Machine builders who use small air cylinders need a way to bolt them down parallel to a machine frame. We want a foot mounting bracket for 32 mm bore cylinders with CETOP caps (CNOMO body). One goes on each end cap, with its foot pointing outward. Fitters buy them singly from a catalogue and set the cylinder up with hand tools, so that its rod lines up with the load. Many of these cylinders ride on moving slides, so mass counts. It is a cheap catalogue item, and cost matters a great deal.

The cap has four M6 threads on a 33 mm square round a spigot of 25 mm at most. The rod-end spigot and the rod must pass right through the bracket. The cylinder body is 98 mm plus stroke long. The frame has two M6 threads per foot, 32 mm apart across the axis, and the two pairs lie 142 mm plus stroke apart.

The bracket works indoors in oil mist, from -20 to 80 °C. Thrust reverses at every stroke.

| Need | Target or limit |
|---|---|
| Yearly volume | 20,000 |
| Cylinder axis above frame | 32 ± 0.3 mm |
| Width across the axis | 50 mm at most |
| Reach outward from cap face | 40 mm at most |
| Height above frame | 60 mm at most |
| Mass of one bracket | 70 g at most |
| Air pressure | up to 10 bar |
| Full thrust on one foot, the other loose | no permanent bend |
| Life, fitted as a pair | 10 million strokes at full thrust, no cracks |
| Tool access | frame bolts turn with a socket of 14 mm outside diameter, cap screws in place |

# The design

**What the thrust does to a foot**

A 32 mm piston has 804 mm² of area, so 10 bar gives 804 N. The axis is 32 mm above the frame, which makes 804 × 0.032 = 25.7 N·m of tipping moment. With two sound feet the cylinder holds both uprights square and the bending is mild. With one foot loose, the other takes everything. That case sets the strength, and the paired case sets the life.

The bolt position follows from the interfaces. The pairs are 142 mm plus stroke apart on a body of 98 mm plus stroke, so each pair sits (142 - 98) / 2 = 22 mm out from the cap face.

**Which kind of L**

Folded steel plate is the obvious cheap answer. At 45 mm wide, the net area of the blank is about 3,100 mm², and 70 g of steel is 8.9 cm³, so the plate can be only 2.9 mm thick. One foot alone then sees about 23 N·m on a section modulus of 45 × 2.9² / 6 = 63 mm³, or 370 MPa. Ordinary structural steel yields at about 235. Thicker plate breaks the mass limit.

Moulded plastic would have to hold screw preload at 80 °C with up to about 150 MPa under the heads, so it is out.

A sawn aluminium angle, 8 mm thick, would come to about 64 g and pass. But every piece then needs sawing, a bored spigot hole and six drilled holes from two directions. At 20,000 a year I prefer pressure die casting in A380 aluminium. It gives the bore and the screw holes to size, and leaves only the two frame holes to drill. It also lets me put a gusset in the corner. The price is a die with a slide, and possible porosity where the metal is thick.

**Fitting the screws between axis and frame**

The lower cap screws are 16.5 mm below the axis, so 15.5 mm above the frame. A 12 mm washer there reaches down to 9.5 mm. That is all the room there is for the base and its corner radius: 8 mm of base and R1.5. The upright is also 8 mm thick.

The width comes from the screws too. The square of 33 plus 6 mm each side is 45 mm. After 1° of draft and a 0.8 mm edge round, about 5.1 mm of flat remains outside each screw centre, just enough for a 10 mm head.

The screw holes are 6.6 mm at their narrowest and open to 7.6 at the mouths. Without a washer, a 10 mm head bears on π/4 × (10² - 7.6²) = 33 mm². At 6 N·m an M6 pulls about 5 kN, which is 151 MPa under the head. That is only 5% under the 159 MPa yield of A380, on an assumed friction, so the seats aren't shown to hold. I keep the mouths small, but the torque for the fitting instructions, and a washer under each head, must be settled before release.

I specify low-head M6 × 20 screws, with 4 mm heads. With a washer they stand 5.6 mm off the upright, to 13.6 mm from the cap face. A 14 mm socket on a frame bolt comes back to 15 mm, so it clears by 1.4 mm. An ordinary 6 mm head on a washer would foul it.

**The corner and the base**

Alone, the foot puts 804 × 24 = 19.3 N·m into the upright at the inside corner. On 45 × 8 mm that is 40 MPa. At 6 mm thick it would be 71. The base is worse. Through the bolt holes only about 30 mm of its width is left, 8 mm thick at the sides and 6.2 in the relieved middle, with a section modulus of about 205 mm³. It carries up to 804 × 27.5 = 22.1 N·m there, or 108 MPa.

A gusset 7 mm wide, 5 high and 7.5 long stiffens the middle of the corner, between the screw heads and clear of the sockets. It also makes the thickest lump in the casting, so I core it from below with a 9 × 5 mm pocket that stops 1.5 mm under the top of the base.

The toe ends 35 mm from the cap face, 13 mm past the bolts. When thrust tips the foot toward the toe, the rails bear to about 12 mm past the bolts, so the two bolts share 25.7 / 0.012 = 2.1 kN. Ending the toe at the washers would double that. At 8 N·m each bolt clamps with about 6.7 kN, so the foot stays pressed down. With friction of 0.15, one foot holds 2 × 6.7 × 0.15 = 2.0 kN against sliding, 2.5 times the thrust.

A full flat sole could rock on a high spot between the bolts. I relieve the underside by 1.8 mm, which leaves two rails under the bolts and an 11 mm deep heel joining them.

**Seating the spigot without machining**

The bore is 25.1 mm on a land 1 mm long, with a 1 mm lead-in behind it on the cap side. In front of the land it widens to 26 mm so that the core can draw. At these sizes the largest spigot has 0.05 mm of play a side, and the screws have 0.3, so the spigot does the centring. The bore's casting tolerance is still to be set, so that it never closes to 25 mm. A long straight bore would need boring after casting.

A raised ring of 37.5 mm surrounds the bore and runs into the 12.6 mm bosses at the upper screws. Above and beside the ring the upright is sunk to 6 mm. This saves only a gram or two. Below, the full 8 mm runs into the base, because all the thrust passes there.

**How the die opens**

The die opens along the bore, but tilted by 1°. That gives the top of the base its draft while it stays parallel to the sole, so the frame bolts need no spot face. The bore core tapers by 3.5° and the front screw cores by 5°, more than the tilt. A slide from below forms the sole, the relief and the pocket. It could also start the bolt holes under size, but that isn't in the model yet.

The ejector pins push on the ring at four places and on the front edge of the base. Their marks are sunk 0.3 mm, clear of the screw heads. After trimming, the bolt holes are drilled to 7 mm and countersunk to 8 in a jig. Their 0.5 mm of play a side lets the fitter line up the rod. Tumbling finishes the part, and it stays bare.

**Fitting**

The fitter slides a bracket over each spigot, foot outward, and starts four screws. The square pattern lets the ports face any of four ways. Both soles stand on a flat plate while the screws are tightened crosswise, so the cylinder is not twisted. Then the unit goes on the frame, the rod is lined up and the M6 bolts are tightened on washers. Screws, bolts and washers are bought by the fitter.

**Check against the brief**

- Axis height: 32 mm nominal, with 0.05 mm of play a side on the largest spigot. The ±0.3 is to be tested on first castings.
- Width 45 mm, reach 35 mm, height 54.5 mm: met.
- Mass: about 21 cm³ at 2.7 g/cm³, 57 g. Met.
- Full thrust at 10 bar on one foot: 108 MPa nominal through the bolt holes, without their notch and lead-ins, which have to be worked out. I estimate a peak near 120 MPa at the ends of the gusset, against 159 yield. To be tested.
- Ten million strokes as a pair: I estimate about 35 MPa, against a fatigue strength that may fall to 70 in porous metal. A full sum, notches included, is needed first. To be tested.
- Socket access: clears low-head screws by 1.4 mm with the bolt central in its hole and 0.9 mm at the end of its play. It is met only if the spigot ends within 15 mm of the cap face; the buyer has yet to give that length.
- Oil mist: met; there is no seal or plastic to suffer. Temperature: not shown. From 20 to 80 °C the 8 mm upright outgrows a steel screw by about 0.005 mm, and the preload this adds is still to be calculated.
- Volume: suits a die. Cost: not costed; die, casting and drilling must be priced before the die is ordered.

I accept some weak spots. A lone foot would not last millions of strokes, so the feet must be used in pairs. With the frame bolts in on washers, their heads reach 13.6 mm high and graze a straight 4 mm key in the lower cap screws, so retightening those needs a ball-ended key or the bolts out. The bore suits only this cap: ISO 15552 cylinders have a 30 mm spigot and will not enter. I want a real cap tried against the sizes before the die is cut.

design.py (build123d, millimetres) builds the pieces and their assembly, and ends with product, the parts list, where each made piece names the folder of its shop programs. Its other words: bodies: what moves as one, the first standing still; order: each copy with the way it comes from, and how far; stands: false if it is held, hung or bolted down; mounted: what a wall, door or bench holds; part_of: the larger machine; carries: the load of its use; yearly: how many are made in a year; spec: the ratings, loads, sizes and flows of such a product.

FILE: design.py
"""Die-cast CETOP foot bracket for a 32 mm pneumatic cylinder. Its back face is y = 0, its sole z = 0."""
from math import radians, tan

from build123d import *


# Cylinder face: the cap of a 32 mm CETOP cylinder (CNOMO body), four M6 on a square of 33 round a spigot of 25
SQUARE = 33
BORE = 25.1  # cast to size
BORE_MOUTH = 26  # widened by the core's draft
SCREW_HOLE, SCREW_MOUTH = 6.6, 7.6  # small mouths leave full seats for M6 cap screws at 6 N m
LAND = 1  # the straight part of each cored hole

# Frame face: CETOP foot 32, for M6 bolts on washers
AXIS_HEIGHT = 32
BOLT_SPACING = 32
BOLT_OFFSET = 22  # a pair on the CETOP body of 98 + stroke has the standard span of 142 + stroke
BOLT_HOLE, BOLT_MOUTH = 7, 8
LEAD_IN = 1  # behind the bore and under the bolt holes

# Body
WIDTH = 45
DEPTH = 35
LEG = 8  # thickness of upright and base
WEB = 6
RING = 37.5
BOSS = 12.6
NOOK = 1  # radius between ring and boss
BASE_CORNER = 6.5
HEEL_ROUND = 2
GUSSET_WIDTH, GUSSET_HEIGHT, GUSSET_LENGTH = 7, 5, 7.5
RELIEF = 1.8  # depth of the channel under the base
RAIL = 14  # the rails beside it run back to the heel
HEEL, HEEL_CORNER = 11, 2  # it bears on the frame over the whole width
POCKET, POCKET_Y, POCKET_TOP = (9, 5), -6, 6.5  # cores the heel out under the gusset
EDGE_ROUND = 0.8
ROOT_ROUND = 1.5  # in the loaded corner and round the gusset

# Ejector marks: four on the ring, one on the base's edge
MARK, MARK_DEPTH = 4.5, 0.3
MARK_GRID = (26, 18.5)
MARK_HEIGHT = 4.9

# The die opens along the bore, tilted by DRAFT so that the bolts' seats are level. A slide forms the sole.
DRAFT = 1
GUSSET_DRAFT = 3
BORE_DRAFT = 3.5
PIN_DRAFT = 5  # on the small cores
RING_DRAFT = 10

THRUST = 804  # N, from the 32 mm piston at 10 bar

BORE_WAIST, SCREW_WAIST = LEG - LEAD_IN - LAND / 2, LEG / 2  # from the front face to the middle of the land
HEIGHT = AXIS_HEIGHT + WIDTH / 2
TOP_CORNER = (WIDTH - SQUARE) / 2
BOLTS = [(side * BOLT_SPACING / 2, -BOLT_OFFSET) for side in (-1, 1)]
BACK = Plane.XZ.shift_origin((0, 0, AXIS_HEIGHT))  # centred on the bore, looking forward
FRONT = BACK.offset(LEG)


def sharp_edges(part):
    """The edges at which two faces meet at an angle."""
    normals = {}
    for face in part.faces():
        for edge in face.edges():
            normals.setdefault(edge, []).append(face.normal_at(edge @ 0.5))
    return ShapeList(edge for edge, pair in normals.items() if pair[0].get_angle(pair[-1]) > 1)


def fields():
    """The room sunk into the upright above and beside the ring."""
    floor = BACK.offset(WEB)
    with BuildPart() as room:
        with BuildSketch(floor) as outline:
            with Locations((0, NOOK - SQUARE / 2)):  # below this the upright keeps its full thickness
                Rectangle(2 * WIDTH, HEIGHT, align=(Align.CENTER, Align.MIN))
            Circle(RING / 2, mode=Mode.SUBTRACT)
            with GridLocations(SQUARE, SQUARE, 2, 2):
                Circle(BOSS / 2, mode=Mode.SUBTRACT)
            fillet(outline.vertices().sort_by_distance((0, 0, 0))[:6], NOOK)
        extrude(amount=LEG)
        draft(room.faces().filter_by(GeomType.CYLINDER), floor, -RING_DRAFT)
        fillet(room.edges().group_by(Axis.Y)[-1].filter_by(GeomType.CIRCLE), EDGE_ROUND)
    return room.part


def channel():
    """The room under the base between the heel and two round-nosed rails."""
    with BuildPart() as room:
        with BuildSketch(Plane.XY.offset(RELIEF)) as outline:
            with Locations((0, -HEEL)):
                Rectangle(BOLT_SPACING, DEPTH, align=(Align.CENTER, Align.MAX))
            with Locations((0, BASE_CORNER - DEPTH / 2)), GridLocations(BOLT_SPACING, 0, 2, 1):
                SlotCenterToCenter(DEPTH, RAIL, rotation=90, mode=Mode.SUBTRACT)
            fillet(outline.vertices().group_by(Axis.Y)[-1], HEEL_CORNER)
        extrude(amount=-LEG)
        rim = room.faces().sort_by(Axis.Z)[-1].edges()
        fillet(rim.filter_by(GeomType.CIRCLE), EDGE_ROUND)  # runs on along rails and heel
    return room.part


def pocket():
    """The room cored out of the heel from below."""
    with BuildPart() as room:
        with BuildSketch():
            with Locations((0, POCKET_Y)):
                RectangleRounded(*POCKET, HEEL_CORNER)
        extrude(amount=POCKET_TOP, taper=PIN_DRAFT)
        fillet(room.edges().group_by(Axis.Z)[-1], EDGE_ROUND)
    return room.part


def gusset():
    """The wedge in the inside corner. It starts inside both legs."""
    top, toe = Vector(-LEG, LEG + GUSSET_HEIGHT), Vector(-LEG - GUSSET_LENGTH, LEG)
    top, toe = top + (top - toe) / 3, toe + (toe - top) / 3
    with BuildPart() as wedge:
        with BuildSketch(Plane.YZ):
            Polygon(top, toe, (top.X, toe.Y), align=None)
        extrude(amount=GUSSET_WIDTH / 2, both=True)
        draft(wedge.faces().filter_by(Plane.YZ), FRONT, GUSSET_DRAFT)
        fillet(wedge.edges().sort_by(SortBy.LENGTH)[-2:], EDGE_ROUND)
    return wedge.part


def cored_hole(d, mouth, back_mouth, waist, taper):
    """A hole in the upright, cast by two tapered cores that meet in the middle of its land."""
    slope, front = tan(radians(taper)), waist - LAND / 2
    ease = (mouth - d) / 2 - front * slope
    with BuildPart() as room:
        with BuildSketch(Plane.XZ):
            Polygon((0, 0), (0, -LEG), (back_mouth / 2, -LEG), (d / 2, -front - LAND), (d / 2, -front),
                    (d / 2 + (front - ease) * slope, -ease), (mouth / 2, 0), align=None)
        revolve(axis=Axis.Z)
    return room.part


def bore():
    """The seat of the cap's spigot, with a lead-in behind."""
    return cored_hole(BORE, BORE_MOUTH, BORE + 2 * LEAD_IN, BORE_WAIST, BORE_DRAFT)


def screw_hole():
    """A clearance hole for M6, cored from both faces."""
    return cored_hole(SCREW_HOLE, SCREW_MOUTH, SCREW_MOUTH, SCREW_WAIST, PIN_DRAFT)


def casting():
    """The bracket without its bolt holes."""
    with BuildPart() as body:
        # Drafted block, cut back to an L
        with BuildSketch(Plane.XZ) as outline:
            Rectangle(WIDTH, HEIGHT, align=(Align.CENTER, Align.MIN))
            fillet(outline.vertices().group_by(Axis.Y)[-1], TOP_CORNER)
        extrude(amount=DEPTH)
        draft(body.faces().filter_by(Plane.YZ), BACK, DRAFT)
        with Locations((0, -LEG, LEG)):
            Box(WIDTH, DEPTH, HEIGHT, align=(Align.CENTER, Align.MAX, Align.MIN), mode=Mode.SUBTRACT)
        fillet(body.edges().group_by(Axis.Y)[0].filter_by(Axis.Z), BASE_CORNER)
        fillet(body.edges().group_by(Axis.Y)[-1].sort_by(Axis.Z)[0], HEEL_ROUND)
        # Gusset, blended into the inside corner
        add(gusset())
        fillet(sharp_edges(body.part).filter_by(lambda edge: edge.is_interior), ROOT_ROUND)
        # Sunk fields and channel, then every edge rounded
        add([fields(), channel()], mode=Mode.SUBTRACT)
        fillet(sharp_edges(body.part), EDGE_ROUND)
        add(pocket(), mode=Mode.SUBTRACT)
        # Ejector marks
        with BuildSketch(FRONT):
            with GridLocations(*MARK_GRID, 2, 2):
                Circle(MARK / 2)
        extrude(amount=-MARK_DEPTH, mode=Mode.SUBTRACT)
        with BuildSketch(Plane.XZ.offset(DEPTH)):
            with Locations((0, MARK_HEIGHT)):
                Circle(MARK / 2)
        extrude(amount=-MARK_DEPTH, mode=Mode.SUBTRACT)
        # Bore and screw holes
        with Locations(FRONT):
            add(bore(), mode=Mode.SUBTRACT)
            with GridLocations(SQUARE, SQUARE, 2, 2):
                add(screw_hole(), mode=Mode.SUBTRACT)
    return body.part


def make_foot_bracket():
    with BuildPart() as bracket:
        add(casting())
        with Locations([(x, y, LEG) for x, y in BOLTS]):
            CounterSinkHole(BOLT_HOLE / 2, BOLT_MOUTH / 2, LEG, 90)
        chamfer(bracket.edges().filter_by(lambda edge: edge.is_closed).group_by(Axis.Z)[0], LEAD_IN)
    return bracket.part


if __name__ == "__main__":
    foot_bracket = make_foot_bracket()
    assembly = Compound(children=[
        Location((0, 0, 0)) * foot_bracket,  # Foot bracket-1
    ])

product = {
    "name": "CETOP foot bracket for a 32 mm pneumatic cylinder",
    "yearly": 20000,
    "pieces": {"Foot bracket": {"folder": "foot_bracket", "material": "aluminium A380", "finish": "aluminium"}},
    "bodies": {"bracket": ["Foot bracket-1"]},
    "order": [{"put": ["Foot bracket-1"]}],
    "part_of": "pneumatic cylinder",
    "stands": False,
    "mounted": ["Foot bracket-1"],  # by its two bolt holes; a cylinder takes one at each end
    "carries": [{"on": ["Foot bracket-1"], "newtons": THRUST, "way": [0, -1, 0]}],  # it reverses at each stroke and enters at the four screws
    "spec": {
        "size": [WIDTH, DEPTH, HEIGHT],
        "grams": 57,
        "mates": [  # CETOP cylinders only: the caps of ISO 15552 have a larger spigot
            ["Foot bracket-1", "CETOP cylinder cap 32", [0, 0, AXIS_HEIGHT], [0, 1, 0]],
            ["Foot bracket-1", f"holes {SQUARE}"],
            ["Foot bracket-1", "CETOP foot 32", [0, -BOLT_OFFSET, 0], [0, 0, -1]],
        ],
        "loads": [{"on": "Foot bracket-1", "newtons": THRUST, "way": [0, -1, 0], "at": [0, 0, AXIS_HEIGHT]}],  # toward the toe, the worse way
    },
}
